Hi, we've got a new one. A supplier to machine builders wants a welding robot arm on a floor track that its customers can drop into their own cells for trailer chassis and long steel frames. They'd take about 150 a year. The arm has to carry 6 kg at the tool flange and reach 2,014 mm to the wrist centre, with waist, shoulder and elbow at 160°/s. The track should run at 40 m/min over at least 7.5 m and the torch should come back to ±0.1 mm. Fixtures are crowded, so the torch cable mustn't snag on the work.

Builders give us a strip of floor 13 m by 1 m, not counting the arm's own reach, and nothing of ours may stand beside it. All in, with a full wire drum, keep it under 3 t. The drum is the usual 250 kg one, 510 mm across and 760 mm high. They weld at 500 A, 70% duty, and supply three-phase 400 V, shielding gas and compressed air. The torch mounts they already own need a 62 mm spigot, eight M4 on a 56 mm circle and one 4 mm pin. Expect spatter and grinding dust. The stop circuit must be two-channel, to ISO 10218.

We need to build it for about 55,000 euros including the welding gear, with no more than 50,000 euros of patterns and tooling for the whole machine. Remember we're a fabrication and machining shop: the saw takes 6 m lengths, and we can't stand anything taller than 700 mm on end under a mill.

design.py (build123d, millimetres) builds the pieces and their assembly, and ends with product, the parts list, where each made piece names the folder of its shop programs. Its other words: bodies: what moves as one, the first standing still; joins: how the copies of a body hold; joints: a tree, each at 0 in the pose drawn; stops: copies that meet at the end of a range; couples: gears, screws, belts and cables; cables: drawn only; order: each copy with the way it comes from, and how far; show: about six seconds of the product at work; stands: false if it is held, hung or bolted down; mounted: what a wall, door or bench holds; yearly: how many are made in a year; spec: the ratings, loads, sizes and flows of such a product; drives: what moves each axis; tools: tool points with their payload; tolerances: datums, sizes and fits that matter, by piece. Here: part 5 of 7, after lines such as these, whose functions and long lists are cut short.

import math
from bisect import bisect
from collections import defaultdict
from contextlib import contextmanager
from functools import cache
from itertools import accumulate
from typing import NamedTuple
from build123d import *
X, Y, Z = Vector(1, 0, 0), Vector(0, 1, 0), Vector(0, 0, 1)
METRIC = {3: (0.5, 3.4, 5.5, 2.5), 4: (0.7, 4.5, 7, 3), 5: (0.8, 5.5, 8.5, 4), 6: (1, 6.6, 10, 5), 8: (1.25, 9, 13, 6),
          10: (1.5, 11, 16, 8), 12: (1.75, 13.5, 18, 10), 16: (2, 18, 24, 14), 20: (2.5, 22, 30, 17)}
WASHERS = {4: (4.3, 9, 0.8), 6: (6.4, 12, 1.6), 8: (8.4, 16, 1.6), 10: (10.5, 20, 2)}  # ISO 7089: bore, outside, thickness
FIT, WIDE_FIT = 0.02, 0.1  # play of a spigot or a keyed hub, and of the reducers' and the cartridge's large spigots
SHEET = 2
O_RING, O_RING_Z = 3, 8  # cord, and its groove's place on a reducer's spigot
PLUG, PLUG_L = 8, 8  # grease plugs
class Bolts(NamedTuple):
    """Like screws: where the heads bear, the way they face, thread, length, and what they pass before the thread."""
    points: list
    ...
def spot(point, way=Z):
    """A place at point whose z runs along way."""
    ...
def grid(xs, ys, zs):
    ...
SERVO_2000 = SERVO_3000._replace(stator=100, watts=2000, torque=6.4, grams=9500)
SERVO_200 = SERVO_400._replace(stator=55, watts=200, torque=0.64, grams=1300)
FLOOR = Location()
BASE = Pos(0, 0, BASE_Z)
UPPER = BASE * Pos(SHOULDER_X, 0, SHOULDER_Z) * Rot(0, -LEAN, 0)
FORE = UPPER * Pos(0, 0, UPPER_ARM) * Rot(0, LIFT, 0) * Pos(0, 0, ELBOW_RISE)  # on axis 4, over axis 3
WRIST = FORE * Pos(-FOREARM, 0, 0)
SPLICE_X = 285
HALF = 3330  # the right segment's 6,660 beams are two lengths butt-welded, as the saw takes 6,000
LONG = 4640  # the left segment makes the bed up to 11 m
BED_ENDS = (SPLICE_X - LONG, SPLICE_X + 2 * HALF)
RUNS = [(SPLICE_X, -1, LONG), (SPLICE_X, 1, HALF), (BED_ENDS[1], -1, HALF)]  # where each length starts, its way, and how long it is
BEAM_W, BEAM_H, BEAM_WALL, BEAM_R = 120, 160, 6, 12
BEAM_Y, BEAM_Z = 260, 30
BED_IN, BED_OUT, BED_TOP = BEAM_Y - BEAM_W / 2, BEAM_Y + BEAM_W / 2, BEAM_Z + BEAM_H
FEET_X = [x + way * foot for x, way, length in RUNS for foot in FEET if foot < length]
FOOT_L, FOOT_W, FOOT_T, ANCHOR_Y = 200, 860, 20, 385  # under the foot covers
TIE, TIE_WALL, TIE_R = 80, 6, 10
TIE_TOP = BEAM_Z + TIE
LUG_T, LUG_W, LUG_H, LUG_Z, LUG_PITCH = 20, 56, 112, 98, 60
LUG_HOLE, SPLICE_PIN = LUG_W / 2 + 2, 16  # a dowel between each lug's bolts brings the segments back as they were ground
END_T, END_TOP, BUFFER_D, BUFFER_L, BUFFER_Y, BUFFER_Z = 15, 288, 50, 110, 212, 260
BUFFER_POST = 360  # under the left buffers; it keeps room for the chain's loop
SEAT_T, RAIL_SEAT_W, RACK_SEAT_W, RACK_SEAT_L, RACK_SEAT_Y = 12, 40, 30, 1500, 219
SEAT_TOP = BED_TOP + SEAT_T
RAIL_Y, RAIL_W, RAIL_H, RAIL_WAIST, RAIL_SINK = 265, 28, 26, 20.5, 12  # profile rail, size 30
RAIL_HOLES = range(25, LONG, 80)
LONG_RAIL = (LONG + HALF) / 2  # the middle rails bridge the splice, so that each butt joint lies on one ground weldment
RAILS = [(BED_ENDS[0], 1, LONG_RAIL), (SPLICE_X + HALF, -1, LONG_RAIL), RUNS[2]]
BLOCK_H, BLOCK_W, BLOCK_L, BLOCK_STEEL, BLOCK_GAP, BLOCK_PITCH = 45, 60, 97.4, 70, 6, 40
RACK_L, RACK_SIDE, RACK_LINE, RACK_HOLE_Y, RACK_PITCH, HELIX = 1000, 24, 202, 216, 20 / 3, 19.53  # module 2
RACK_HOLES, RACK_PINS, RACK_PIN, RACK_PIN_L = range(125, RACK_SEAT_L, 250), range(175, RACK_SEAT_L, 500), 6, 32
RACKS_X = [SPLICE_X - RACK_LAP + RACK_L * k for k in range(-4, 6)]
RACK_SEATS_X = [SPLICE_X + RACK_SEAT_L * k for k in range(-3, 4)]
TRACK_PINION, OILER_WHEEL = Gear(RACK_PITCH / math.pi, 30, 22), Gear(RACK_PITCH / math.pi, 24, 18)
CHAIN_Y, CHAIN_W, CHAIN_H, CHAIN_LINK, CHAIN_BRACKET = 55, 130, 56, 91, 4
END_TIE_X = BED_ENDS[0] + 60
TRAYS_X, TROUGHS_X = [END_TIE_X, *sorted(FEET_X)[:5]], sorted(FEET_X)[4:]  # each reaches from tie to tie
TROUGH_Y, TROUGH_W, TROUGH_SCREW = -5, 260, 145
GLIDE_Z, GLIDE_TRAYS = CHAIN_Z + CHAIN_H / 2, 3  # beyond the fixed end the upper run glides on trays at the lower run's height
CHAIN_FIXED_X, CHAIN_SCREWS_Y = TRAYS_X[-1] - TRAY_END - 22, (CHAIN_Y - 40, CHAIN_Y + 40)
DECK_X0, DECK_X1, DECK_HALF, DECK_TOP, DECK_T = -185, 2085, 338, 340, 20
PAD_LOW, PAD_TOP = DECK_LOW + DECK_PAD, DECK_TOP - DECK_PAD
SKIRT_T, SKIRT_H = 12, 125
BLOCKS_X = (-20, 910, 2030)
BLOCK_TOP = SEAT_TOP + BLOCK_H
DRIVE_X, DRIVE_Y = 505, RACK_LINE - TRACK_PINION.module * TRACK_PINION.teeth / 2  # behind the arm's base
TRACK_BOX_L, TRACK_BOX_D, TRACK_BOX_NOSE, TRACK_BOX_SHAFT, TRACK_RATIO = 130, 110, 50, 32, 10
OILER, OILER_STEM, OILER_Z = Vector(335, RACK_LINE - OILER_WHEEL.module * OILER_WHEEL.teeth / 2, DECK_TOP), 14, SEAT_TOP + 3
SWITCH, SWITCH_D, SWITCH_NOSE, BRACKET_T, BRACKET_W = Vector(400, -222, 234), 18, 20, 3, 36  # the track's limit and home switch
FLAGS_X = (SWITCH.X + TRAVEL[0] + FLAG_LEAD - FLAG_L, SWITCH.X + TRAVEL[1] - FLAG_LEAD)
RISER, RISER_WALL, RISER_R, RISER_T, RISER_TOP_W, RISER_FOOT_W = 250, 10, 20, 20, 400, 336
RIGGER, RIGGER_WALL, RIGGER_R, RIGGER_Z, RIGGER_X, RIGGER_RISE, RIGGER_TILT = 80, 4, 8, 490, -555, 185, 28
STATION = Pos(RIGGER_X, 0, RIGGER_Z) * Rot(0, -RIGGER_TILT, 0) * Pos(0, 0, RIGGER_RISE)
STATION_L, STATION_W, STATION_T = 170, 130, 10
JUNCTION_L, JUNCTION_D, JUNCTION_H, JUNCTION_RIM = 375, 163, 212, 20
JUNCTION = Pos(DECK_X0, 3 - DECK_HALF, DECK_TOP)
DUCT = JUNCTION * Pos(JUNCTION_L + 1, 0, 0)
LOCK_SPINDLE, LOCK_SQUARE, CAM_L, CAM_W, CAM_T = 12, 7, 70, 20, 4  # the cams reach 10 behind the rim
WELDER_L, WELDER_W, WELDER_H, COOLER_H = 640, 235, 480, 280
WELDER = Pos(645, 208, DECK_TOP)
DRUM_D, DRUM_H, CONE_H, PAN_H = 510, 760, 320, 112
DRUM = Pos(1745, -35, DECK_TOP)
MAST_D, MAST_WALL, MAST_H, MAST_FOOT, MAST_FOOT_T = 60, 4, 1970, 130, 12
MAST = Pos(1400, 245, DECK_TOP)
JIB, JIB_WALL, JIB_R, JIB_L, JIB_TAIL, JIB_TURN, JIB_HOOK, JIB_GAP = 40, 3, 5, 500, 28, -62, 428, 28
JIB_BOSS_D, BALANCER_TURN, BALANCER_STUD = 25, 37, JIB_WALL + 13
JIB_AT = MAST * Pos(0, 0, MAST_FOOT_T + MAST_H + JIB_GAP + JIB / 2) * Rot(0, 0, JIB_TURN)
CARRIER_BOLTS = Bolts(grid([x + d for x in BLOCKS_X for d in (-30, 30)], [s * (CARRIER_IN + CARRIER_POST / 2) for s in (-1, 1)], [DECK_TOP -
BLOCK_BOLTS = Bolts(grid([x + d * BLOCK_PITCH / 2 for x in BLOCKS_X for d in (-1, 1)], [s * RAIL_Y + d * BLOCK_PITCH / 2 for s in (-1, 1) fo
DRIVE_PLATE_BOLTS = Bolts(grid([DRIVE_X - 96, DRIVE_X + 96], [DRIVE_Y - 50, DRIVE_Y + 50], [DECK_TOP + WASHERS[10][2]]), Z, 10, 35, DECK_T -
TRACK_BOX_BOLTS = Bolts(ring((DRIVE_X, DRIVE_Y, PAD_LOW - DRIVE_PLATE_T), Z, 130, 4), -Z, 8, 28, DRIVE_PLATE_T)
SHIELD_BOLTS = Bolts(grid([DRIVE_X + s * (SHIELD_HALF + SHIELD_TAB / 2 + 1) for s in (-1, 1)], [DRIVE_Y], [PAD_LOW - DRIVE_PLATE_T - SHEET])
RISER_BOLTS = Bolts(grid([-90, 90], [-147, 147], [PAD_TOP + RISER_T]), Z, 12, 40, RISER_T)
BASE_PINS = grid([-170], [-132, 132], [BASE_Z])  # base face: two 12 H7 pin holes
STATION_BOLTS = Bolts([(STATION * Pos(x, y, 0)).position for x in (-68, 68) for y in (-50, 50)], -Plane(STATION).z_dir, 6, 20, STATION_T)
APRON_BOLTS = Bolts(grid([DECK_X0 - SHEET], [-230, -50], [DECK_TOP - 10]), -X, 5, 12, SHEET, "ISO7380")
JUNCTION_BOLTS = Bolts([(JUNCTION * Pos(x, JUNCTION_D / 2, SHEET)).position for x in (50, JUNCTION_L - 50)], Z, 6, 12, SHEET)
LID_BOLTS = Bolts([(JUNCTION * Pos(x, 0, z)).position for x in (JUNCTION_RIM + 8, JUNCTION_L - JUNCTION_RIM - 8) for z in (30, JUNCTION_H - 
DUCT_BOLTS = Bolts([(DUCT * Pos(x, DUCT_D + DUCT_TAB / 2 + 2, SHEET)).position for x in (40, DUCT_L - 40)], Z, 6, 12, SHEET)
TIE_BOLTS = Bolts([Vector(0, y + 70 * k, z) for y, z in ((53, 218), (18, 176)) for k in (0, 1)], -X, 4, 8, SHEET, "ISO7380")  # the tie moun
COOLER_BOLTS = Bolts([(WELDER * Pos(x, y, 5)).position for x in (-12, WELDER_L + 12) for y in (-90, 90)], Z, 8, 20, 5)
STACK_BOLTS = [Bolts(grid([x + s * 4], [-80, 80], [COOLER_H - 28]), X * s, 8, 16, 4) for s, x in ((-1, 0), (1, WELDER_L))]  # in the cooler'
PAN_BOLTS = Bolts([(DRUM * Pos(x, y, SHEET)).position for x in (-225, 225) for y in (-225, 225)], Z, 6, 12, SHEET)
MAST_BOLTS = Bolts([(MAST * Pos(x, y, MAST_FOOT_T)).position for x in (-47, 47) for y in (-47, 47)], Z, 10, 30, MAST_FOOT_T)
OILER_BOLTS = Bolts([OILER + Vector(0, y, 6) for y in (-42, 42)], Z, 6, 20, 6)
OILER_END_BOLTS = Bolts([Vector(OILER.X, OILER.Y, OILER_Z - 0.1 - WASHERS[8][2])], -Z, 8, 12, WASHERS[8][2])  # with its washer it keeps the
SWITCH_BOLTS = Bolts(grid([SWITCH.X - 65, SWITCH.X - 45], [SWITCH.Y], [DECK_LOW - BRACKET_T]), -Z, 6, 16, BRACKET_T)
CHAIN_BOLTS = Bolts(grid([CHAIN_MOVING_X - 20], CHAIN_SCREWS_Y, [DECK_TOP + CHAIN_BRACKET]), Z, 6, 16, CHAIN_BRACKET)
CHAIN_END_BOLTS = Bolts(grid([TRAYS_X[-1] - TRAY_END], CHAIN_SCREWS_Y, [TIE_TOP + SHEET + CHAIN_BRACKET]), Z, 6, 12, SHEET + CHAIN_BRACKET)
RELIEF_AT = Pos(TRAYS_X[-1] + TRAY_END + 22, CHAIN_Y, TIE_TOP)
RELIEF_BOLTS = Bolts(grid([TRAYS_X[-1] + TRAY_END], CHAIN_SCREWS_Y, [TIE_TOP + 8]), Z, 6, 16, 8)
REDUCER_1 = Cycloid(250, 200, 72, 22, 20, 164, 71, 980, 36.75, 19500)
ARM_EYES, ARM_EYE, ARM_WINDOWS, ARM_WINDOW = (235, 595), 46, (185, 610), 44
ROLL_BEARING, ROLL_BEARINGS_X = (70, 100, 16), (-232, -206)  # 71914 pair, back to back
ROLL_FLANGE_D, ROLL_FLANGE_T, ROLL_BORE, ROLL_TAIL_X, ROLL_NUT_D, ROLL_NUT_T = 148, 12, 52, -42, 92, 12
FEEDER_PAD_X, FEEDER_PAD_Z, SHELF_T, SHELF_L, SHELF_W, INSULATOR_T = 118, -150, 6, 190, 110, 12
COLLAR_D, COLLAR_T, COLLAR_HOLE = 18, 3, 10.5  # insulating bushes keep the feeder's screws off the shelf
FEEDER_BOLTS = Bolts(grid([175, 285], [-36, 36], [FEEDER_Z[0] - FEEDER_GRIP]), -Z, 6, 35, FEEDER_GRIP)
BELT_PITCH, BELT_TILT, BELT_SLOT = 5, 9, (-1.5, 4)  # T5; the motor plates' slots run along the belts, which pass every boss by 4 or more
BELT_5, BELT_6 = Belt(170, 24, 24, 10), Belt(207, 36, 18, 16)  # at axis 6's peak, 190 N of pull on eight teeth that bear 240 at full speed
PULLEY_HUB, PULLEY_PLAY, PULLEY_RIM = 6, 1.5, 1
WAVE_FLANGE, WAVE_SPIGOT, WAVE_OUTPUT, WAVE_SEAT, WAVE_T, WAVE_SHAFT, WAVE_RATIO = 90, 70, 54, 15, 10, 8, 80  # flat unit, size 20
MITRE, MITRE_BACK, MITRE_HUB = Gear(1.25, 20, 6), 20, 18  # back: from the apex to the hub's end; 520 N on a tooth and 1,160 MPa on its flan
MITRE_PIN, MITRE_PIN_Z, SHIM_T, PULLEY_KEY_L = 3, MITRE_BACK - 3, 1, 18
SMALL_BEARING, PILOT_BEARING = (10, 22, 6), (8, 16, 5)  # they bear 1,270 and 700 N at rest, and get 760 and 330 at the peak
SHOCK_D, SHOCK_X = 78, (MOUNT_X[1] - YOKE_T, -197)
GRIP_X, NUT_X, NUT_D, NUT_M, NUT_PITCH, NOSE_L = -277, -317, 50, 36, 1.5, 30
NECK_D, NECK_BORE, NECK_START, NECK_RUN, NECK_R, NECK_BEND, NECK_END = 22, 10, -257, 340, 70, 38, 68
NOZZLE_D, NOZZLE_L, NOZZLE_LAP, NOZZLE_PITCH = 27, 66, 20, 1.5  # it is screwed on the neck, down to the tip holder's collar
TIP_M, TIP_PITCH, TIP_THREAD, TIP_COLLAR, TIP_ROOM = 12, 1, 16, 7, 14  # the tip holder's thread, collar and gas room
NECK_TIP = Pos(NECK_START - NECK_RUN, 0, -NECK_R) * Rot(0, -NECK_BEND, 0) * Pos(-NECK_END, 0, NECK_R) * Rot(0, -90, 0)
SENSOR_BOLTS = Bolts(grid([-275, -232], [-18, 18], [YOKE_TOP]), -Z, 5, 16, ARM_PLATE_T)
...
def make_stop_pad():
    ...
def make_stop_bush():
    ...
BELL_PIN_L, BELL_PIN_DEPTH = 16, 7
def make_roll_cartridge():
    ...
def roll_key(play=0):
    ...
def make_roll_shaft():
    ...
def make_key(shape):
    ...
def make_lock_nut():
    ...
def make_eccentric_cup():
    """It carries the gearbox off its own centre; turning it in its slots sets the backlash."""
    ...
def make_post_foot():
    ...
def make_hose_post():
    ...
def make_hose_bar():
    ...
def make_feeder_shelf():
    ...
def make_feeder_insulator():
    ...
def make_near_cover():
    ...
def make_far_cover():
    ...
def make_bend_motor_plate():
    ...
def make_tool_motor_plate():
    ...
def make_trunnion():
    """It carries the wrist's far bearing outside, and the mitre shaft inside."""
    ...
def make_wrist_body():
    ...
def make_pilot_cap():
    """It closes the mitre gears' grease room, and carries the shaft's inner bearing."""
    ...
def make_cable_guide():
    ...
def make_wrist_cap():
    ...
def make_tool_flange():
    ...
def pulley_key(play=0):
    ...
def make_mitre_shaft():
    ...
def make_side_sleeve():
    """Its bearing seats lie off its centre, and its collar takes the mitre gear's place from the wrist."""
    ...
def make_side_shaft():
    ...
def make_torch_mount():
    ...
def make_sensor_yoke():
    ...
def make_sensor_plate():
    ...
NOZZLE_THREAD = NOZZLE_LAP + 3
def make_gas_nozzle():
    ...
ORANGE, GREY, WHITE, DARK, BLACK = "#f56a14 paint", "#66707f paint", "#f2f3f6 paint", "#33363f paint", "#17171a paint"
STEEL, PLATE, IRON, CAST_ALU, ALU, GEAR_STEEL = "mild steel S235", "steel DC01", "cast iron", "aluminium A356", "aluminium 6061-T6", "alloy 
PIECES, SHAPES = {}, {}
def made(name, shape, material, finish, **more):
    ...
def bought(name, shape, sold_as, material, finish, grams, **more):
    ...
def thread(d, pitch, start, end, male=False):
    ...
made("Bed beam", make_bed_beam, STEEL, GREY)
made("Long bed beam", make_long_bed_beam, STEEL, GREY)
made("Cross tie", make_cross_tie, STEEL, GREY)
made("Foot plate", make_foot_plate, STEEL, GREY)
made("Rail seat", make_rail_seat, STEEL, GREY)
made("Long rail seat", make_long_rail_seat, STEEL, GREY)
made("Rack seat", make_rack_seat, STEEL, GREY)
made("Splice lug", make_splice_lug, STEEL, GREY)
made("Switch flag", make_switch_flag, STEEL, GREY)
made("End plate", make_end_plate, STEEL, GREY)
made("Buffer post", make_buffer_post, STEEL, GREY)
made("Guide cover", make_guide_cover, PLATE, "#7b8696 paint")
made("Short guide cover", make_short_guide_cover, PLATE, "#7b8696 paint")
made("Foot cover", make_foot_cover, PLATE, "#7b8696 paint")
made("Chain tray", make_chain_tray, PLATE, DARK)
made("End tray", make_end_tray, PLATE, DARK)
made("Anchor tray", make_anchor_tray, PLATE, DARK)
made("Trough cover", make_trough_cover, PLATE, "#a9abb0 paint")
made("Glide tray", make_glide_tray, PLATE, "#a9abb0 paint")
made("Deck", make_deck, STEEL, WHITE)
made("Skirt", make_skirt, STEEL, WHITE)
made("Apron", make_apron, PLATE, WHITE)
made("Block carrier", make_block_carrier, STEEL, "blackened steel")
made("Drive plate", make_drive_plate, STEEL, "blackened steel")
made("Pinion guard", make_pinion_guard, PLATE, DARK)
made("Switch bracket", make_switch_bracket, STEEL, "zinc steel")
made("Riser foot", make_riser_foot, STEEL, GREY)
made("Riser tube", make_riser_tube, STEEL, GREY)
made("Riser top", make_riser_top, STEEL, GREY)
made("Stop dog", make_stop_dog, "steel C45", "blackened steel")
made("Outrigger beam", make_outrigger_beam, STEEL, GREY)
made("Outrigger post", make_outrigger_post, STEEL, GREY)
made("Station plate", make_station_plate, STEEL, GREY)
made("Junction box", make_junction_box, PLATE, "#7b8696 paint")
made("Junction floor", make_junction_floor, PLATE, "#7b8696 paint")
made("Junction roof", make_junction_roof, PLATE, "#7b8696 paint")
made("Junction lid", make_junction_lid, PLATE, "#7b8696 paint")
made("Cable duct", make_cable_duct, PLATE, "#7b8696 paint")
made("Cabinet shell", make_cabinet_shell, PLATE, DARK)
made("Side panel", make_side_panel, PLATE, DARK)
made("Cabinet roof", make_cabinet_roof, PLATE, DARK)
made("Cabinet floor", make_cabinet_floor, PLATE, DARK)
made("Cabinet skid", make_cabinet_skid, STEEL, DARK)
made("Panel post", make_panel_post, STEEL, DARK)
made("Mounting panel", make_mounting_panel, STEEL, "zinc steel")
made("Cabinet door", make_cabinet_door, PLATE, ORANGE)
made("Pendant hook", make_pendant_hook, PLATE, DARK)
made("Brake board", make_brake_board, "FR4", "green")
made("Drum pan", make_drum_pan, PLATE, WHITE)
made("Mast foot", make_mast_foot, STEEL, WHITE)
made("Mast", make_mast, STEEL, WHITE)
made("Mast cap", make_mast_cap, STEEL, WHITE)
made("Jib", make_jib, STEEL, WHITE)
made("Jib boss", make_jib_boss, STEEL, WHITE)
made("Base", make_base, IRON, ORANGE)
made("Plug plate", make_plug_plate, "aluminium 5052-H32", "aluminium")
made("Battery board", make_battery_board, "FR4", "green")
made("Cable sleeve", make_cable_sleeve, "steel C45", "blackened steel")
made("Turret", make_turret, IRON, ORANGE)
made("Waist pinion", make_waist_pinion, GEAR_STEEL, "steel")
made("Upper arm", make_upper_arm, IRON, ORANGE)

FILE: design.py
made("Stop pad", make_stop_pad, "acetal (POM)", "black plastic")
made("Stop bush", make_stop_bush, "steel C45", "blackened steel")
made("Elbow housing", make_elbow_housing, CAST_ALU, ORANGE)
made("Roll cartridge", make_roll_cartridge, ALU, ORANGE)
made("Roll shaft", make_roll_shaft, GEAR_STEEL, "steel")
made("Roll gear", make_roll_gear, GEAR_STEEL, "steel")
made("Roll pinion", make_roll_pinion, GEAR_STEEL, "steel")
made("Eccentric cup", make_eccentric_cup, ALU, ORANGE)
made("Post foot", make_post_foot, STEEL, ORANGE)
made("Hose post", make_hose_post, STEEL, ORANGE)
made("Hose bar", make_hose_bar, STEEL, ORANGE)
made("Feeder shelf", make_feeder_shelf, STEEL, BLACK)
made("Feeder insulator", make_feeder_insulator, "acetal (POM)", "black plastic")
made("Forearm", make_forearm, CAST_ALU, ORANGE)
made("Near cover", make_near_cover, ALU, ORANGE)
made("Far cover", make_far_cover, ALU, ORANGE)
made("Bend motor plate", make_bend_motor_plate, STEEL, "zinc steel")
made("Tool motor plate", make_tool_motor_plate, STEEL, "zinc steel")
made("Trunnion", make_trunnion, "steel C45", "steel")
made("Mitre shaft", make_mitre_shaft, GEAR_STEEL, "steel")
made("Wrist body", make_wrist_body, ALU, BLACK)
made("Pilot cap", make_pilot_cap, ALU, "aluminium")
made("Cable guide", make_cable_guide, "steel C45", "steel")
made("Wrist cap", make_wrist_cap, ALU, BLACK)
made("Tool flange", make_tool_flange, GEAR_STEEL, "steel")
made("Tool gear", make_tool_gear, "case-hardening steel 16MnCr5", "steel")
made("Side sleeve", make_side_sleeve, "steel C45", "steel")
made("Side shaft", make_side_shaft, GEAR_STEEL, "steel")
made("Torch mount", make_torch_mount, ALU, BLACK)
made("Sensor yoke", make_sensor_yoke, ALU, BLACK)
made("Sensor plate", make_sensor_plate, ALU, BLACK)
made("Gas nozzle", make_gas_nozzle, "copper", "chrome", threads=[thread(NECK_D, NOZZLE_PITCH, (0, 0, -NOZZLE_LAP), (0, 0, NOZZLE_THREAD - NOZZLE_LAP))])
made("Loom bracket", make_loom_bracket, STEEL, BLACK)

GUIDE = "profile rail and carriage 30, standard, 38.7 kN"
bought("Guide rail", lambda: make_rail(HALF), GUIDE, "bearing steel", "ground steel", 4.47 * HALF)
bought("Long guide rail", lambda: make_rail(LONG_RAIL), GUIDE, "bearing steel", "ground steel", 4.47 * LONG_RAIL)
bought("Guide block", make_guide_block, GUIDE, "bearing steel", "ground steel", 880, threads=threads(BLOCK_THREADS))
RACK_SET = "helical rack set, module 2, racks of 1000, keyed pinion of 30 teeth, felt lubricating pinion of 24"
bought("Rack", make_rack, RACK_SET, "steel C45", "blackened steel", 4050)
bought("Track pinion", make_track_pinion, RACK_SET, "case-hardening steel 16MnCr5", "steel", 650,
       threads=[thread(8, 1.25, *[(0, y, TRACK_PINION.width + 13) for y in (TRACK_BOX_SHAFT / 2, 27)])])
bought("Rack oiler", make_oiler, "automatic lubricator 125 ml with hollow steel axle for a felt pinion", "PA6", "grey plastic", 580, threads=threads(OILER_END_BOLTS, Pos(OILER)))
bought("Oiler wheel", make_oiler_wheel, RACK_SET, "felt", "#d9d2bd felt", 20)
bought("Levelling anchor", make_anchor, "levelling pad M20 with resin anchor M12", "steel", "zinc steel", 450, threads=[thread(20, 2.5, (0, 0, BEAM_Z - FOOT_T - 2), (0, 0, BEAM_Z + 24), True)])
bought("End buffer", make_buffer, "polyurethane buffer 50 x 110, stud M10", "rubber", "black rubber", 190, threads=[thread(10, 1.5, (0, 0, 0), (0, 0, 1 - END_T), True)])
CHAIN = "gliding energy chain 56 x 130, pitch 91, radius 135, with end brackets and tie combs"
bought("Chain lower run", lambda: make_energy_chain(False), CHAIN, "PA6-GF30", "black plastic", 10800)
bought("Chain upper run", lambda: make_energy_chain(True), CHAIN, "PA6-GF30", "black plastic", 7900)
bought("Strain relief", make_strain_relief, "split cable clamp block for six lines", "PA6", "black plastic", 160)
bought("Cooler", lambda: make_welder(COOLER_H, True), "torch water cooler 400 V 1.2 kW with flow switch", "steel", BLACK, 28000, threads=[t for bolts in STACK_BOLTS for t in threads(bolts)])
bought("Power source", lambda: make_welder(WELDER_H, False), "MIG power source 500 A, 400 V 25 kVA, with circuit breaker and fieldbus", "steel", BLACK, 60000)
bought("Power source panel", make_welder_panel, PIECES["Power source"]["bought"], "PC", "#b9bcc4 plastic", 600)
bought("Wire drum", make_wire_drum, "drum of 1.2 mm welding wire, 510 x 760, 250 kg", "card", "#c9a06a paint", 258000)
bought("Drum cone", make_drum_cone, "pay-off cone for 510 drums", "PC", "clear", 1400)
bought("Balancer", make_balancer, "spring balancer 3 to 5 kg, stud M10", "aluminium", "#e8b71c paint", 2400, threads=[thread(10, 1.5, (0, 0, 0), (0, 0, BALANCER_STUD), True)])
CLEANER = "torch cleaning station with reamer, sprayer, wire cutter and air dump valve, 24 V 0.6 MPa"
bought("Cleaner case", make_cleaner_case, CLEANER, "steel", DARK, 7000, threads=threads(STATION_BOLTS, STATION * Pos(0, 0, STATION_T)) + threads(REAMER_BOLTS))
bought("Cleaner reamer", make_cleaner_reamer, CLEANER, "aluminium", "aluminium", 3500)
bought("Cleaner bottle", make_cleaner_bottle, CLEANER, "HDPE", "#dfe6ee plastic", 90, threads=[thread(BOTTLE_D, 4, (0, 0, BOTTLE_H - 12), (0, 0, BOTTLE_H), True)])
bought("Bottle lid", make_bottle_lid, CLEANER, "HDPE", "#2f8be6 plastic", 60, threads=[thread(BOTTLE_D, 4, (0, 0, -12), (0, 0, 0))])
bought("Lifting eye", make_eye_bolt, "eye bolt DIN 580 M12", "steel", "zinc steel", 180, threads=[thread(12, 1.75, (0, 0, 0), (0, 0, -20.5), True)])
bought("Wire feeder", make_feeder, "four-roll robot wire feeder 24 V 100 W with gas valve", "ABS", "#2f6fb5 plastic", 5800, threads=threads(FEEDER_BOLTS))
bought("Hose clamp", make_hose_clamp, "swivel clamp for 32 mm dress hose", "PA6", "black plastic", 90, threads=threads(CLAMP_THREADS))
bought("Seam sensor", make_seam_sensor, "laser seam finder 24 V 8 W", "aluminium", "#2b2d36 paint", 650, threads=threads(SENSOR_BOLTS, SENSOR_AT))
TORCH = "water-cooled robot torch body 500 A with shock sensor"
bought("Shock sensor", make_shock_sensor, TORCH, "aluminium", "aluminium", 620)
bought("Torch body", make_torch_body, TORCH, "PA6-GF30", "black plastic", 330,
       threads=[thread(NUT_M, NUT_PITCH, *[(0, 0, SHOCK_X[1] - GRIP_X + z) for z in (NOSE_L, 0)], True)])  # the nose and its thread are of brass
bought("Neck seal", make_neck_seal, "port seal 10 x 21.6 x 1.5 for the torch's neck, FKM", "rubber FKM", "black rubber", 0.7)
SWAN_NECK = "water-cooled swan neck 500 A, 38 degrees, insulated copper core in a stainless jacket, with keyed plug and clamp nut"
bought("Torch neck", make_torch_neck, SWAN_NECK, "stainless steel 304", "chrome", 900,
       threads=[thread(d, pitch, *[(Pos(-NECK_START, 0, 0) * NECK_TIP * Pos(0, 0, z)).position for z in (0, -length)], male)
                for d, pitch, length, male in ((NECK_D, NOZZLE_PITCH, NOZZLE_THREAD, True), (TIP_M, TIP_PITCH, TIP_THREAD + 2, False))])
bought("Neck nut", make_neck_nut, SWAN_NECK, "aluminium", "#c8281e paint", 90, threads=[thread(NUT_M, NUT_PITCH, (0, 0, 0), (0, 0, NOSE_L))])
bought("Contact tip", make_contact_tip, "contact tip 1.2 with holder, insulating collar and gas diffuser", "copper", "copper", 55, threads=[thread(TIP_M, TIP_PITCH, (0, 0, 0), (0, 0, -TIP_THREAD), True)])
bought("Lid latch", make_latch, "flush swing latch 130 x 34, snap-in", "PA6", "black plastic", 70)
# what is held in a panel by a nut: its sizes, what it is sold as, material, finish and grams
PANEL_PARTS = {"Power lamp": ((22, 36, 14, 36), "white panel lamp, neck M22, 24 V 0.5 W", "PC", "white plastic", 25),
               "Emergency stop": ((22, 60, 3, 40, 40), "mushroom stop button, neck M22, two break contacts, 24 V 6 A", "PC", "red plastic", 60),
               "Pendant socket": ((22, 30, 22, 10), "keyed pendant socket, neck M22, 12 poles, 24 V 3 A", "zinc", "black plastic", 70),
               "Cabinet gland": ((40, 52, 24, 1, 0, 30), "multiple cable bushing M40", "PA6", "black plastic", 45),
               "Floor gland": ((63, 75, 12, 1, 0, 52), "multiple cable bushing M63", "PA6", "black plastic", 45),
               "Power socket": ((40, 50, 34, 14), "keyed motor socket with plug, neck M40, 8 poles, 630 V 40 A", "aluminium", "aluminium", 220),
               "Harness socket": ((34, 44, 34, 14), "keyed harness socket with plug, neck M34, 37 poles, 500 V 13 A", "aluminium", "aluminium", 150),
               "Encoder socket": ((28, 36, 34, 14), "keyed signal socket with plug, neck M28, 28 poles, 50 V 3 A", "aluminium", "aluminium", 110),
               "Track switch": ((SWITCH_D, 24, SWITCH_NOSE, 40), "two-channel inductive safety switch, neck M18, 8 mm range, 24 V", "brass", "nickel", 80),
               "Gas socket": ((22, 28, 24, 8, 0, 6), "bulkhead coupling M22 for 10 mm hose", "brass", "nickel", 90)}
for name, (sizes, *data) in PANEL_PARTS.items():
    bought(name, lambda sizes=sizes: make_panel_part(*sizes), *data, threads=[thread(sizes[0], 1.5, (0, 0, 0), (0, 0, -NECK), True)])
MAIN_SWITCH = "main switch 6 poles, neck M22, 400 V 63 A"
bought("Isolator", make_isolator, MAIN_SWITCH, "PC", "#d8401e plastic", 160, threads=[thread(22, 1.5, (0, 0, 0), (0, 0, -NECK), True)])
bought("Isolator block", make_isolator_block, MAIN_SWITCH, "PA6", "grey plastic", 480)
bought("Hose saddle", make_saddle, "twin saddle for hoses of 32", "PA6", "black plastic", 70)
bought("Loom clamp", make_loom_clamp, "clamp half DIN 3015-1, group 5, bore 32", "PA6", "black plastic", 30)
bought("Loom wrap", make_loom_wrap, "oil-resistant rubber tape, 30 wide, wound on the loom to 33 across", "rubber NBR", "black rubber", 9)
bought("Grease plug", lambda: make_screw("ISO4026", PLUG, PLUG_L), "socket plug M8, sealed", "steel", "zinc steel", 2.6, threads=[thread(PLUG, 1.25, (0, 0, 0), (0, 0, -PLUG_L), True)])
bought("Earth stud", make_earth_stud, "weld-on earth stud M6 with flange 16, toothed lock washer, ring lugs and nut", "mild steel S235", "copper", 8)
bought("Jib cap", make_jib_plug, "ribbed end cap for box tube 40 x 3", "LDPE", "white plastic", 9)
HINGE = "weld-on lift-off hinge 12 x 60 with leaves, 30 kg a pair"
bought("Hinge pin", make_hinge_pin, HINGE, "mild steel S235", DARK, 40)
bought("Hinge socket", make_hinge_socket, HINGE, "mild steel S235", ORANGE, 40)
LOCK = "quarter-turn door lock, neck M22, with friction ring and cam 70"
bought("Door lock", make_lock_housing, LOCK, "zinc", "chrome", 40, threads=[thread(22, 1.5, (0, 0, 0), (0, 0, -NECK), True)])
bought("Lock insert", make_lock_insert, LOCK, "zinc", "chrome", 20, threads=[thread(CAM_BOLTS.m, 0.8, *[(0, 0, CAM_Z - CAM_T + z) for z in (0.3, CAM_BOLTS.length + 2)])])
bought("Lock cam", make_lock_cam, LOCK, "steel", "zinc steel", 45)
bought("Door gasket", make_door_gasket, "self-adhesive sponge seal 14 x 7, EPDM, endless", "rubber EPDM", "black rubber", 60)
bought("Blanking plug", lambda: make_round([(KEY_HOLE + 0.6, 0), (KEY_HOLE + 5, 2)], start=-SHEET), "blind rubber plug for a 15 mm hole", "rubber", "black rubber", 1.2, flexible=True)
bought("Tie mount", make_tie_mount, "screw-on cable tie mount with M4 insert", "PA6", "black plastic", 4, threads=[thread(TIE_BOLTS.m, 0.7, (0, 0, 0), (0, 0, 8))])
bought("Insulating bush", lambda: make_round([(COLLAR_D, 0), (COLLAR_HOLE - 0.5, 2 * SHELF_T)], [(6.4, 2 * SHELF_T)], -COLLAR_T), "insulating shoulder bush for M6, 10 x 12, collar 18 x 3", "PA6-GF30", "black plastic", 1.6)
bought("Cabinet fan", make_fan, "filter fan 120 with mat and finger guard, 24 V 6 W", "PBT-GF30", "black plastic", 280, threads=threads(FAN_BOLTS, FAN_PLACE, 12))
bought("Air filter", make_air_filter, "outlet filter 120 with mat", "ABS", "black plastic", 60, threads=threads(FILTER_BOLTS, FILTER_PLACE, 10))
bought("Harness bush", lambda: make_bush(ARM_WINDOW), "slit rubber bush for a 44 mm hole, bore 34", "rubber", "black rubber", 14, flexible=True)
bought("Skid bush", lambda: make_bush(SKID_WAY), "slit rubber bush for a 35 mm hole, bore 25", "rubber", "black rubber", 11, flexible=True)
bought("Grommet", make_grommet, "rubber grommet for a 50 mm hole, 50 x 42, 2 mm panel", "rubber", "black rubber", 7, flexible=True)
RATINGS = {"Servo drive 3 kW": ("servo drive 400 V 3 kW, 12 A, 36 A peak, DC link terminals, safe torque off", 2700), "Servo drive 1.5 kW": ("servo drive 400 V 1.5 kW, 5 A, 15 A peak, DC link terminals, safe torque off", 1400),
           "Motion controller": ("seven-axis motion controller with I/O, 24 V 40 W", 1800), "Power supply": ("power supply 400 V to 24 V 10 A, 240 W, with input fuse", 1000),
           "Safety relay": ("safety relay with four two-channel inputs and six outputs, 24 V 4 W", 350), "Contactor": ("contactor 3 poles, 400 V 25 A, coil 24 V", 480),
           "Mains filter": ("mains filter 3 phases, 400 V 20 A", 1200), "Braking resistor": ("braking resistor 50 ohm 500 W with thermal cut-out", 700),
           "Circuit breaker": ("circuit breaker 3 poles, C 16 A, 400 V", 380), "Fuse module": ("fuse module 24 V, four ways of 2 to 6 A", 120),
           "Terminal strip": ("terminal strip, 72 ways with earth, 500 V 41 A", 800),
           "Welder contactor": ("contactor 3 poles with mirror contact, 400 V 50 A, coil 24 V", 950), "Encoder battery": ("encoder battery unit 3.6 V 2.4 Ah, fused", 50)}
for name, (size, _) in MODULES.items():
    bought(name, lambda size=size: make_module(*size), RATINGS[name][0], "aluminium", "#c5c8cc paint", RATINGS[name][1])
bought("Board spacer", lambda: make_round([(6, STANDOFF)], [(3.2, STANDOFF)]), "spacer sleeve 6 x 3.2 x 8", "PA6", "white plastic", 0.2)
bought("Roll key", lambda: make_key(roll_key), "parallel key DIN 6885 A 8 x 7 x 32", "steel C45", "steel", 13)
bought("Pulley key", lambda: make_key(pulley_key), "parallel key DIN 6885 A 3 x 3 x 18", "steel C45", "steel", 1.2)
bought("Spring pin", lambda: make_round([(MITRE_PIN + 0.06, MITRE_HUB / 2)], [(1.8, MITRE_HUB / 2)], -MITRE_HUB / 2), "slotted spring pin ISO 8752 3 x 18, heavy duty, 6.32 kN", "spring steel", "blackened steel", 0.6)
bought("Shim ring", lambda: make_round([(14, SHIM_T)], [(SMALL_BEARING[0] + 0.05, SHIM_T)]), "shim ring 10 x 14, 0.7 to 1.3 thick, picked to set the mitre gears", "spring steel", "steel", 0.4)
bought("Lock nut", make_lock_nut, "self-locking shaft nut M70 x 2", "steel C45", "blackened steel", 230, threads=[thread(ROLL_BEARING[0], 2, (0, 0, 0), (0, 0, ROLL_NUT_T))])
bought("Mitre gear", make_mitre_gear, "hardened mitre gear, module 1.25, 20 teeth, bore 10", "case-hardening steel 16MnCr5", "steel", 22)
for name, belt in (("Bend belt", BELT_5), ("Tool belt", BELT_6)):
    bought(name, lambda belt=belt: make_belt(belt), f"timing belt T5, {belt.width} wide, endless, {belt.teeth * BELT_PITCH} long, steel cords", "rubber", "black rubber", belt.teeth * belt.width / 80, flexible=True)
# teeth, bore, belt, material and grams
PULLEYS = {"Driven pulley": (BELT_5.driven, WAVE_SHAFT, BELT_5.width, "aluminium 6061", 38), "Motor pulley": (BELT_5.driver, SERVO_200.shaft, BELT_5.width, "aluminium 6061", 38),
           "Mitre pulley": (BELT_6.driven, SMALL_BEARING[0], BELT_6.width, "steel C45", 370), "Small pulley": (BELT_6.driver, 8, BELT_6.width, "steel C45", 90)}
for name, (teeth, bore, width, material, grams) in PULLEYS.items():
    bought(name, lambda size=(teeth, bore, width): make_pulley(*size), f"timing pulley T5, {teeth} teeth, {width} mm belt, bore {bore}", material, material.split()[0], grams,
           threads=[thread(3, 0.5, (0, bore / 2, PULLEY_HUB / 2), (0, bore / 2 + 5, PULLEY_HUB / 2))])


def standard(name, shape, sold_as):
    PIECES[name], SHAPES[name] = {"bought": sold_as}, shape
    return name


standard("Splice nut", lambda: make_nut(16, 24, 14.8), "ISO4032 M16")
standard("Balancer nut", lambda: make_nut(10, 16, 8.4, 3), "ISO7040 M10")
standard("Base pin", lambda: make_round([(12, 30)]), "ISO2338 12x30")
standard("Splice pin", lambda: make_round([(SPLICE_PIN, 2 * LUG_T)]), "ISO2338 16x40")
standard("Rack pin", lambda: make_round([(RACK_PIN, RACK_PIN_L)]), "ISO2338 6x32")
standard("Forearm pin", lambda: make_round([(8, BELL_PIN_L)]), "ISO2338 8x16")
standard("Flange pin", lambda: make_round([(4, 10)]), "ISO2338 4x10")


# ---------------------------------------------------------------- where each copy stands, and the order of assembly

# Every screw is set with thread locker; faces and threads that close a grease room get anaerobic sealant. Neither is drawn
# Outer rings that are "glued" sit in retaining compound, which a puller breaks. Lip seals, caps and dowels are oversize as sold, and drawn at their nominal size
# The chain is laid in, belts are slipped over their pulleys, and rubber rings are stretched or pinched into place: "threaded"

FRAMES = {"track": FLOOR, "carriage": FLOOR, "track pinion": FLOOR, "track rotor": FLOOR, "oiler wheel": FLOOR, "turret": BASE, "centre gear": BASE, "waist rotor": BASE, "shoulder rotor": BASE,
          "upper arm": UPPER, "elbow": FORE, "elbow rotor": FORE, "roll pinion": FORE, "roll rotor": FORE, "forearm": FORE, "bend input": FORE, "bend rotor": FORE,
          "mitre shaft": FORE, "tool pulley": FORE, "tool rotor": FORE, "wrist": WRIST, "side shaft": WRIST, "flange": WRIST, "door": FLOOR, "lower lock": FLOOR, "upper lock": FLOOR}
PLACES, BODIES, JOINS, STEPS = defaultdict(list), {name: [] for name in FRAMES}, [], [[]]


def turned_with(body, way):
    return (FRAMES[body] * Pos(way)).position - FRAMES[body].position


def copy_of(piece, body, place):
    PLACES[piece].append(FRAMES[body] * place)
    BODIES[body].append(f"{piece}-{len(PLACES[piece])}")
    return BODIES[body][-1]


def put(names, body, way, travel):
    STEPS[-1].append({"put": names, "from": turned_with(body, way), "travel": travel})
    return names


def fit(piece, body, places, way, travel):
    """Copies that don't touch each other, in one step."""
    return put([copy_of(piece, body, p) for p in (places if isinstance(places, list) else [places])], body, way, travel)


def fit_unit(parts, way, travel):
    """The parts (piece, body, place) of one bought unit."""
    return put([copy_of(*part) for part in parts], parts[0][1], way, travel)


def lay(piece, body, place, how):
    STEPS[-1].append({"put": [copy_of(piece, body, place)], "in_place": how})
    return BODIES[body][-1]


def screw(bolts, body, at=Location(), deep=0, aside=0):
    """deep: how far the heads lie down in a pocket; aside, where something stands over them: how far out from their middle they are brought, or the move itself."""
    size = bolts.kind, bolts.m, bolts.length
    name = standard({"ISO4762": "Screw", "ISO7380": "Button screw", "ISO4026": "Set screw"}[bolts.kind] + f" M{bolts.m}x{bolts.length}", lambda: make_screw(*size), "{} M{}x{}".format(*size))
    b = within(bolts, at.inverse())
    if not aside:
        return fit(name, body, [spot(p, b.way) for p in b.points], b.way, bolts.length + 1 + deep)
    middle = sum(b.points, Vector()) / len(b.points)
    for p in b.points:
        moves = b.way * (bolts.length + 1 + deep), aside if isinstance(aside, Vector) else (p - middle).normalized() * aside
        STEPS[-1].append({"put": [copy_of(name, body, spot(p, b.way))], "path": [turned_with(body, move) for move in moves]})


def washers(bolts, body):
    """Under heads that bear on a slot or a wide hole."""
    bore, outside, t = WASHERS[bolts.m]
    name = standard(f"Washer M{bolts.m}", lambda: make_round([(outside, t)], [(bore, t)]), f"ISO7089 M{bolts.m}")
    fit(name, body, [spot(p - bolts.way * t, bolts.way) for p in bolts.points], bolts.way, 10)


def clinch_nuts(bolts, body, sheet, at=Location()):
    """Pressed into the back of a sheet that is too thin for a thread."""
    name, b = standard(f"Clinch nut M{bolts.m}", lambda: make_clinch_nut(bolts.m), f"CLINCH M{bolts.m}"), within(bolts, at.inverse())
    join("press", *[(nut, sheet) for nut in fit(name, body, [spot(p - b.way * (b.grip + SHEET), -b.way) for p in b.points], -b.way, 8)])


def earth_stud(where, body, piece):
    join("weld", (fit("Earth stud", body, EARTH_STUDS[where], Plane(EARTH_STUDS[where]).z_dir, 40)[0], piece))


def panel_nuts(piece, places, wall, body="carriage"):
    m = PIECES[piece]["threads"][0]["d"]
    bought(f"Panel nut M{m}", lambda: make_nut(m, m + 6, PANEL_NUT), f"panel nut for neck M{m} x 1.5", "brass", "nickel", m * 0.5, threads=[thread(m, 1.5, (0, 0, 0), (0, 0, PANEL_NUT))])
    fit(f"Panel nut M{m}", body, [p * Pos(0, 0, -wall - PANEL_NUT) for p in places], -Plane(places[0]).z_dir, 65)

def panel_part(piece, places, wall, body="carriage"):
    """It goes in from the front, and its nut on from behind."""
    fit(piece, body, places, Plane(places[0]).z_dir, 65)
    panel_nuts(piece, places, wall, body)


def set_screw(m, length, body, at, shaft, z, **way_in):
    """It stands on a hub's y, with its tip on the shaft."""
    return screw(Bolts([Vector(0, shaft / 2 + length, z)], Y, m, length, 0, "ISO4026"), body, at, **way_in)


def join(how, *pairs):
    JOINS.extend([a, b, how] for a, b in pairs)


@contextmanager
def group(name, body=None, way=None, travel=None):
    """What is built aside; with a way, it is put in at once."""
    STEPS.append([])
    yield
    steps = STEPS.pop()
    STEPS[-1].append({"group": name, "steps": steps})
    if way:
        put(["@" + name], body, way, travel)


def servo_parts(servo, body, rotor_body, at, turn=0):
    name = f"Servo {servo.watts} W"
    sold_as = f"AC servo motor, frame {servo.frame}, {servo.watts} W, {servo.torque} N m, 3000 rpm rated and 4500 at most, with 24 V spring brake and 23-bit absolute encoder"
    bought(name + " stator", lambda: make_servo_stator(servo), sold_as, "aluminium", BLACK, servo.grams * 0.63)
    bought(name + " rotor", lambda: make_servo_rotor(servo), sold_as, "steel", "steel", servo.grams * 0.19)
    bought(name + " brake", lambda: make_servo_brake(servo), sold_as, "steel", BLACK, servo.grams * 0.14)
    bought(name + " encoder", lambda: make_servo_encoder(servo), sold_as, "aluminium", BLACK, servo.grams * 0.04)
    return [(name + " stator", body, at), (name + " rotor", rotor_body, at * Rot(0, 0, turn)), (name + " brake", body, at * Pos(0, 0, -servo.stator)),
            (name + " encoder", body, at * Pos(0, 0, -servo.stator - servo.brake))]


def cycloid_parts(name, unit, case, carrier):
    """case, carrier: the body, the unit's place in that body's frame, and the screws."""
    sold_as = f"{'hollow ' * (unit is REDUCER_1)}cycloidal reducer {unit.torque} N m, {unit.ratio} to 1, sealed, with angular main bearings"
    bought(name + " case", lambda: make_cycloid_case(unit, case[2], case[1]), sold_as, "alloy steel", "blackened steel", unit.grams * 0.3)
    bought(name + " carrier", lambda: make_cycloid_carrier(unit, carrier[2], carrier[1]), sold_as, "alloy steel", "steel", unit.grams * 0.56, threads=threads(carrier[2], carrier[1]))
    return [(name + " case", *case[:2]), (name + " carrier", *carrier[:2])]


def cycloid(parts, unit, way, travel):
    """The reducer with the O-ring on its spigot."""
    name, body, at = parts[0]
    bore = unit.body - 2 * O_RING + 1
    with group(name, body, way, travel):
        fit_unit(parts, way, 10)
        lay(standard(f"O-ring {bore}", lambda: make_o_ring(bore), f"ORING {bore}x{O_RING}"), body, at * Pos(0, 0, O_RING_Z), "opened")


def plugs(points, body, way):
    fit("Grease plug", body, [spot(p, way) for p in points], way, 220)


def cycloid_drive(name, unit, servo, body, rotor_body, at, gap, bolts):
    """The motor with the reducer's input gear on its shaft."""
    bought(name + " input", lambda: make_cycloid_input(unit, servo, gap), PIECES[name + " case"]["bought"], "alloy steel", "steel", unit.grams * 0.03,
           threads=[thread(5, 0.8, (0, servo.shaft / 2, 11 - gap), (0, unit.bore / 2 - 1, 11 - gap))])
    with group(name + " drive", body, -Y, 330):
        motor = fit_unit(servo_parts(servo, body, rotor_body, at), -Y, 10)
        fit(name + " input", rotor_body, at * Pos(0, 0, gap), Y, 60)
        set_screw(5, 6, rotor_body, at, servo.shaft - FIT, 11)
    screw(bolts, body)
    return motor


def gearbox_parts(name, ratio, grams, bodies, at, output, d, length, spigot, nose, shaft, reach, servo, bolts, flange=0):
    """bodies: of the case, the output and the sun gear."""
    motor = motor_bolts(servo, at * Pos(0, 0, -length), servo.plate + round(1.6 * servo.m))
    sold_as = f"planetary gearbox {d}, {ratio} to 1, backlash 3 arcmin"
    bought(name + " case", lambda: make_gearbox_case(d, length, spigot, nose, shaft, servo, bolts, at, motor, flange), sold_as, "alloy steel", "aluminium", grams * 0.78,
           threads=threads(motor, at, servo.frame / 5) + threads(bolts, at, 18 * bool(flange)))
    bought(name + " output", lambda: make_gearbox_output(d, length, shaft, reach, servo), sold_as, "alloy steel", "steel", grams * 0.2)
    bought(name + " sun", lambda: make_gearbox_sun(servo), sold_as, "alloy steel", "steel", grams * 0.015)
    return [(name + " case", bodies[0], at), (name + " output", bodies[1], output), (name + " sun", bodies[2], at * Pos(0, 0, -length))]


def bearing(kind, size, outer, inner, way, travel):
    """outer, inner: the body of each ring, and its place in that body's frame."""
    name = "{} {}x{}x{}".format(kind, *size)
    grams = (size[1] ** 2 - size[0] ** 2) * size[2] * 0.0018
    sold_as = name.lower() + ", sealed on both sides (2RS)" * (kind == "Ball bearing")  # they close the mitre gears' grease room
    for side in ("outer", "inner"):
        bought(f"{name} {side}", lambda side=side: make_bearing_ring(size, side == "inner"), sold_as, "bearing steel", "ground steel", grams)
    return fit_unit([(name + " outer", *outer), (name + " inner", *inner)], way, travel)


def lip_seal(size, body, at, way, housing):
    name = "Lip seal {} in {}".format(*size)
    bought(name, lambda: make_lip_seal(size), "single-lip grease seal {} / {} / {}, NBR".format(*size), "rubber NBR", "black rubber", size[1] * size[2] / 30)
    join("press", (fit(name, body, at, way, 60)[0], housing))


def on_run(k, y, z, runs=RUNS):
    x, way, _ = runs[k]
    return Pos(x, y, z) * Rot(0, 0, 90 - 90 * way)


def sized(piece, k):
    return piece if RUNS[k][2] == HALF else "Long " + piece.lower()


def build_track():
    runs = range(len(RUNS))
    with group("bed"):
        feet = fit("Foot plate", "track", [Pos(x, 0, BEAM_Z - FOOT_T) for x in FEET_X], Z, 30)
        beams = [fit(sized("Bed beam", k), "track", [on_run(k, y, BEAM_Z + BEAM_H / 2) for y in (-BEAM_Y, BEAM_Y)], Z, 200) for k in runs]
        ties = fit("Cross tie", "track", [Pos(x, 0, BEAM_Z + TIE / 2) for x in (*FEET_X, END_TIE_X)], Z, 200)

        def over(x):
            return next(pair for pair, (start, way, length) in zip(beams, RUNS) if 0 < (x - start) * way < length)

        join("weld", *[(piece, beam) for x, *pieces in zip(FEET_X, feet, ties) for piece in pieces for beam in over(x)], *[(ties[-1], beam) for beam in beams[0]], *zip(beams[1], beams[2]))
        earth_stud("bed", "track", ties[FEET_X.index(TRAYS_X[-1])])
        for k in runs:
            join("weld", *zip(fit(sized("Rail seat", k), "track", [on_run(k, y, BED_TOP) for y in (-RAIL_Y, RAIL_Y)], Z, 30), beams[k]))
        seats = [fit("Rack seat", "track", Pos(x, RACK_SEAT_Y, BED_TOP), Z, 30)[0] for x in RACK_SEATS_X]
        join("weld", *[(bar, over(x + 1)[1]) for bar, x in zip(seats, RACK_SEATS_X)])
        join("weld", *[(flag, over(x)[0]) for flag, x in zip(fit("Switch flag", "track", [Pos(x, SWITCH.Y, BED_TOP) for x in FLAGS_X], Z, 30), FLAGS_X)])
        for k in (0, 1):
            for side, beam in zip((-1, 1), beams[k]):
                join("weld", (fit("Splice lug", "track", Plane((SPLICE_X + RUNS[k][1] * LUG_T / 2, side * BED_OUT, LUG_Z), x_dir=Y * side, z_dir=X).location, Y * side, 70)[0], beam))
        for pair, x, way in ((beams[0], BED_ENDS[0] - END_T, -X), (beams[2], BED_ENDS[1], X)):
            plate, = fit("End plate", "track", END.offset(x).location * Pos(0, BEAM_Z), way, 30)
            join("weld", *[(plate, beam) for beam in pair])
        join("weld", *[(post, "End plate-1") for post in fit("Buffer post", "track", [spot((BED_ENDS[0], y, BUFFER_Z), X) for y in (-BUFFER_Y, BUFFER_Y)], Z, 60)])
        pins = fit("Splice pin", "track", [spot((SPLICE_X - LUG_T, side * (BED_OUT + LUG_HOLE), LUG_Z), X) for side in (-1, 1)], -X, 45)
        join("press", *[(pin, f"Splice lug-{k + 1}") for k, pin in enumerate(pins)])
        screw(SPLICE_BOLTS, "track")
        fit("Splice nut", "track", [spot(p + X * SPLICE_BOLTS.grip, X) for p in SPLICE_BOLTS.points], X, 25)
        fit("Levelling anchor", "track", [Pos(p) for p in grid(FEET_X, [-ANCHOR_Y, ANCHOR_Y], [0])], -Z, 90)
    put(["@bed"], "track", Z, 300)
    for k, (start, way, length) in enumerate(RAILS):
        blocks = [x for x in BLOCKS_X if 0 < (x - start) * way < length]
        for y in (-RAIL_Y, RAIL_Y):
            fit_unit([(sized("Guide rail", k), "track", on_run(k, y, SEAT_TOP, RAILS)), *[("Guide block", "carriage", Pos(x, y, SEAT_TOP)) for x in blocks]], Z, 100)
    hidden = [p for p in RAIL_BOLTS.points if any(abs(p.X - x) < BLOCK_L / 2 + METRIC[RAIL_BOLTS.m][2] / 2 for x in BLOCKS_X)]
    screw(RAIL_BOLTS._replace(points=[p for p in RAIL_BOLTS.points if p not in hidden]), "track")
    screw(RAIL_BOLTS._replace(points=hidden), "track")
    STEPS[-1][-1]["aside"] = {f"Guide block-{k + 1}": X * (3 * RAIL_HOLES.step) for k in range(len(PLACES["Guide block"]))}  # the blocks are pushed off the last screws
    for x in RACKS_X:
        fit("Rack", "track", Pos(x, RACK_LINE, SEAT_TOP), Z, 100)
    screw(RACK_BOLTS, "track")
    places = [x + d for x in RACKS_X for d in up_to(RACK_L, RACK_PINS)]
    pins = fit("Rack pin", "track", [Pos(x, RACK_HOLE_Y, SEAT_TOP + RACK_SIDE - RACK_PIN_L) for x in places], Z, 35)
    join("press", *[(pin, seats[bisect(RACK_SEATS_X, x) - 1]) for pin, x in zip(pins, places)])
    fit("Chain tray", "track", [Pos(x, CHAIN_Y, TIE_TOP) for x in TRAYS_X[1:-2]], Z, 200)
    fit("End tray", "track", Pos(TRAYS_X[0], CHAIN_Y, TIE_TOP), Z, 200)
    fit("Anchor tray", "track", Pos(TRAYS_X[-2], CHAIN_Y, TIE_TOP), Z, 200)
    fit("Strain relief", "track", RELIEF_AT, Z, 200)
    screw(RELIEF_BOLTS, "track")
    screw(TRAY_BOLTS, "track")
    for k, x in enumerate(TROUGHS_X[:GLIDE_TRAYS]):
        with group(f"trough {k + 1}", "track", Z, 200):
            cover, = fit("Trough cover", "track", Pos(x, TROUGH_Y, TIE_TOP), Z, 10)
            join("weld", (fit("Glide tray", "track", Pos(x, CHAIN_Y, GLIDE_Z - SHEET), Z, 10)[0], cover))
    fit("Trough cover", "track", [Pos(x, TROUGH_Y, TIE_TOP) for x in TROUGHS_X[GLIDE_TRAYS:-1]], Z, 200)
    screw(TROUGH_BOLTS, "track")
    for x, way in ((BED_ENDS[0] + BUFFER_POST, X), (BED_ENDS[1], -X)):
        fit("End buffer", "track", [spot((x, y, BUFFER_Z), way) for y in (-BUFFER_Y, BUFFER_Y)], way, 20)
    fit("Block carrier", "carriage", [Pos(x, s * RAIL_Y, BLOCK_TOP) * Rot(0, 0, 90 - 90 * s) for x in BLOCKS_X for s in (-1, 1)], Z, 80)
    screw(BLOCK_BOLTS, "carriage")
    for side, guards, hoods in zip((-1, 1), GUARD_BOLTS, HOOD_BOLTS):
        about = Rot(0, 0, 90 + 90 * side)
        fit("Foot cover", "track", [Pos(x, side * BED_OUT, 0) * about for x in FEET_X], Z, 300)
        screw(hoods, "track")
        fit("Guide cover", "track", [Pos(SPLICE_X + HALF * (k + (side > 0)), side * BED_OUT, 0) * about for k in (-1, 0, 1)], Y * side, 130)
        fit("Short guide cover", "track", Pos(BED_ENDS[0] + (LONG - HALF) * (side > 0), side * BED_OUT, 0) * about, Y * side, 130)
        screw(guards, "track")


TRACK_BOX = Pos(DRIVE_X, DRIVE_Y, PAD_LOW) * Rot(180, 0, 0)
TRACK_MOTOR = TRACK_BOX * Pos(0, 0, -TRACK_BOX_L)


def in_rack(gear, x, y, z):
    """The place of a pinion that stands on that height, turned so that it meshes."""
    gap = (RACKS_X[0] + (z - SEAT_TOP) * math.tan(math.radians(HELIX)) - x) % RACK_PITCH
    return Pos(x, y, z) * Rot(0, 0, 90 + (0.5 - gap / RACK_PITCH) * 360 / gear.teeth)

def build_carriage():
    reach = PAD_LOW - SEAT_TOP - 1
    pinion = in_rack(TRACK_PINION, DRIVE_X, DRIVE_Y, PAD_LOW - reach)
    with group("deck", "carriage", Z, 200):
        deck, = fit("Deck", "carriage", DECK_AT, Z, 30)
        for side, y in ((-1, -DECK_HALF), (1, DECK_HALF + SKIRT_T)):
            join("weld", (fit("Skirt", "carriage", SIDE.offset(-y).location * Pos(DECK_X0, DECK_TOP), Y * side, 30)[0], deck))
        earth_stud("deck", "carriage", deck)
        fit("Apron", "carriage", APRON_AT, -X, 30)
        screw(APRON_BOLTS, "carriage")
        with group("track switch", "carriage", -Z, 30):
            fit("Switch bracket", "carriage", Pos(SWITCH), Z, 10)
            panel_part("Track switch", [spot(SWITCH, -Z)], BRACKET_T)
        screw(SWITCH_BOLTS, "carriage")
        join("press", (fit("Skid bush", "carriage", Pos(SWITCH.X, SWITCH.Y, DECK_TOP), Z, 20)[0], deck))
        with group("track drive", "carriage", -Z, 260):
            fit_unit(gearbox_parts("Track gearbox", TRACK_RATIO, 7800, ("carriage", "track pinion", "track rotor"), TRACK_BOX, pinion * Pos(0, 0, reach) * Rot(180, 0, 0),
                                   TRACK_BOX_D, TRACK_BOX_L, TRACK_BOX_D, TRACK_BOX_NOSE, TRACK_BOX_SHAFT, reach, SERVO_2000, TRACK_BOX_BOLTS, 120), Z, 10)
            fit("Drive plate", "carriage", DRIVE_PLATE_AT, -Z, 130)
            screw(TRACK_BOX_BOLTS, "carriage")
            fit("Track pinion", "track pinion", pinion, -Z, 50)
            set_screw(8, 10, "track pinion", pinion, TRACK_BOX_SHAFT - FIT, TRACK_PINION.width + 13)
            fit("Pinion guard", "carriage", DRIVE_PLATE_AT, -Z, 120)
            screw(SHIELD_BOLTS, "carriage")
        washers(DRIVE_PLATE_BOLTS, "carriage")
        screw(DRIVE_PLATE_BOLTS, "carriage")
    screw(CARRIER_BOLTS, "carriage")
    fit_unit(servo_parts(SERVO_2000, "carriage", "track rotor", TRACK_MOTOR), Z, 60)
    screw(motor_bolts(SERVO_2000, TRACK_MOTOR, 25), "carriage")
    with group("oiler", "carriage", Z, 165):
        fit("Rack oiler", "carriage", Pos(OILER), Z, 10)
        fit("Oiler wheel", "oiler wheel", in_rack(OILER_WHEEL, OILER.X, OILER.Y, OILER_Z), -Z, 25)
        washers(OILER_END_BOLTS, "carriage")
        screw(OILER_END_BOLTS, "carriage")
    screw(OILER_BOLTS, "carriage")
    STEPS[-1].append({"put": [copy_of(piece, body, Pos(0, CHAIN_Y, 0)) for piece, body in (("Chain lower run", "track"), ("Chain upper run", "carriage"))], "in_place": "threaded"})
    screw(CHAIN_END_BOLTS, "track", deep=100, aside=X * (DECK_X1 - CHAIN_FIXED_X + 50))  # in the shop the carriage is pushed off them first
    screw(CHAIN_BOLTS, "carriage")
    with group("riser", "carriage", Z, 100):
        foot, = fit("Riser foot", "carriage", RISER_FOOT_AT, Z, 30)
        tube, = fit("Riser tube", "carriage", Pos(0, 0, PAD_TOP + RISER_T), Z, 30)
        top, = fit("Riser top", "carriage", RISER_TOP_AT, Z, 30)
        beam, = fit("Outrigger beam", "carriage", Pos(RIGGER_X, 0, RIGGER_Z) * Rot(0, 90, 0), -X, 100)
        post, = fit("Outrigger post", "carriage", STATION * Pos(0, 0, -RIGGER_RISE), Z, 100)
        plate, = fit("Station plate", "carriage", STATION, Z, 30)
        join("weld", (foot, tube), (top, tube), (beam, tube), (post, beam), (plate, post))
    screw(RISER_BOLTS, "carriage")
    join("press", *[(pin, top) for pin in fit("Base pin", "carriage", [Pos(p - Z * 18) for p in BASE_PINS], Z, 25)])
    on_plate = STATION * Pos(0, 0, STATION_T)
    with group("cleaner", "carriage", -STATION_BOLTS.way, 90):
        case, = fit("Cleaner case", "carriage", on_plate, Z, 10)
        join("rests", (fit("Cleaner bottle", "carriage", on_plate * Pos(BOTTLE_AT), -STATION_BOLTS.way, 30)[0], case))
        fit("Bottle lid", "carriage", on_plate * Pos(BOTTLE_AT + Z * BOTTLE_H), -STATION_BOLTS.way, 15)
        fit("Cleaner reamer", "carriage", on_plate, -STATION_BOLTS.way, 300)
        screw(REAMER_BOLTS, "carriage", on_plate)
    screw(STATION_BOLTS, "carriage")
    with group("junction box", "carriage", -Y, 200):
        floor, = fit("Junction floor", "carriage", JUNCTION, Z, 10)
        walls, = fit("Junction box", "carriage", JUNCTION, Z, 10)
        clinch_nuts(LID_BOLTS, "carriage", walls)
        roof, = fit("Junction roof", "carriage", JUNCTION * Pos(0, 0, JUNCTION_H - SHEET), Z, 10)
        join("weld", (floor, walls), (roof, walls))
        for way in JUNCTION_WAYS:
            lay("Grommet", "carriage", JUNCTION * way, "opened")
    screw(JUNCTION_BOLTS, "carriage")
    lid, = fit("Junction lid", "carriage", JUNCTION, -Y, 30)
    screw(LID_BOLTS, "carriage")
    join("snap", (fit("Lid latch", "carriage", JUNCTION * spot((LATCH_AT[0], 0, LATCH_AT[1]), -Y), -Y, 30)[0], lid))
    fit("Cable duct", "carriage", DUCT, X, 30)
    lay("Grommet", "carriage", DUCT * DUCT_WAY, "opened")
    screw(DUCT_BOLTS, "carriage")
    with group("mast", "carriage", Z, 50):
        foot, = fit("Mast foot", "carriage", MAST, Z, 30)
        mast, = fit("Mast", "carriage", MAST * Pos(0, 0, MAST_FOOT_T), Z, 30)
        cap, = fit("Mast cap", "carriage", MAST * Pos(0, 0, MAST_FOOT_T + MAST_H), Z, 30)
        join("weld", (foot, mast), (cap, mast))
    screw(MAST_BOLTS, "carriage")
    fit("Drum pan", "carriage", DRUM, Z, 50)
    screw(PAN_BOLTS, "carriage")
    drum, = fit("Wire drum", "carriage", DRUM * Pos(0, 0, SHEET), Z, 130)
    join("rests", (drum, "Drum pan-1"), (fit("Drum cone", "carriage", DRUM * Pos(0, 0, SHEET + DRUM_H), Z, 30)[0], drum))
    with group("jib", "carriage", Z, 30):
        jib, = fit("Jib", "carriage", JIB_AT, Z, 10)
        join("weld", (fit("Jib boss", "carriage", JIB_AT * Pos(0, 0, -JIB / 2), Z, 50)[0], jib))
    screw(JIB_BOLTS, "carriage", deep=15)
    hook = JIB_AT * Pos(JIB_HOOK, 0, -JIB / 2)
    fit("Balancer", "carriage", hook * Rot(0, 0, BALANCER_TURN), -Z, 20)
    fit("Balancer nut", "carriage", hook * Pos(0, 0, JIB_WALL), Z, 14)
    for x, way in ((-JIB_TAIL, -X), (JIB_L - JIB_TAIL, X)):
        at = JIB_AT * spot((x, 0, 0), way)
        join("press", (fit("Jib cap", "carriage", at, Plane(at).z_dir, 15)[0], jib))
    fit("Cooler", "carriage", WELDER, Z, 50)
    screw(COOLER_BOLTS, "carriage")
    fit_unit([("Power source", "carriage", WELDER * Pos(0, 0, COOLER_H)), ("Power source panel", "carriage", WELDER * WELDER_PANEL)], Z, 50)
    for bolts in STACK_BOLTS:
        screw(bolts, "carriage", WELDER)
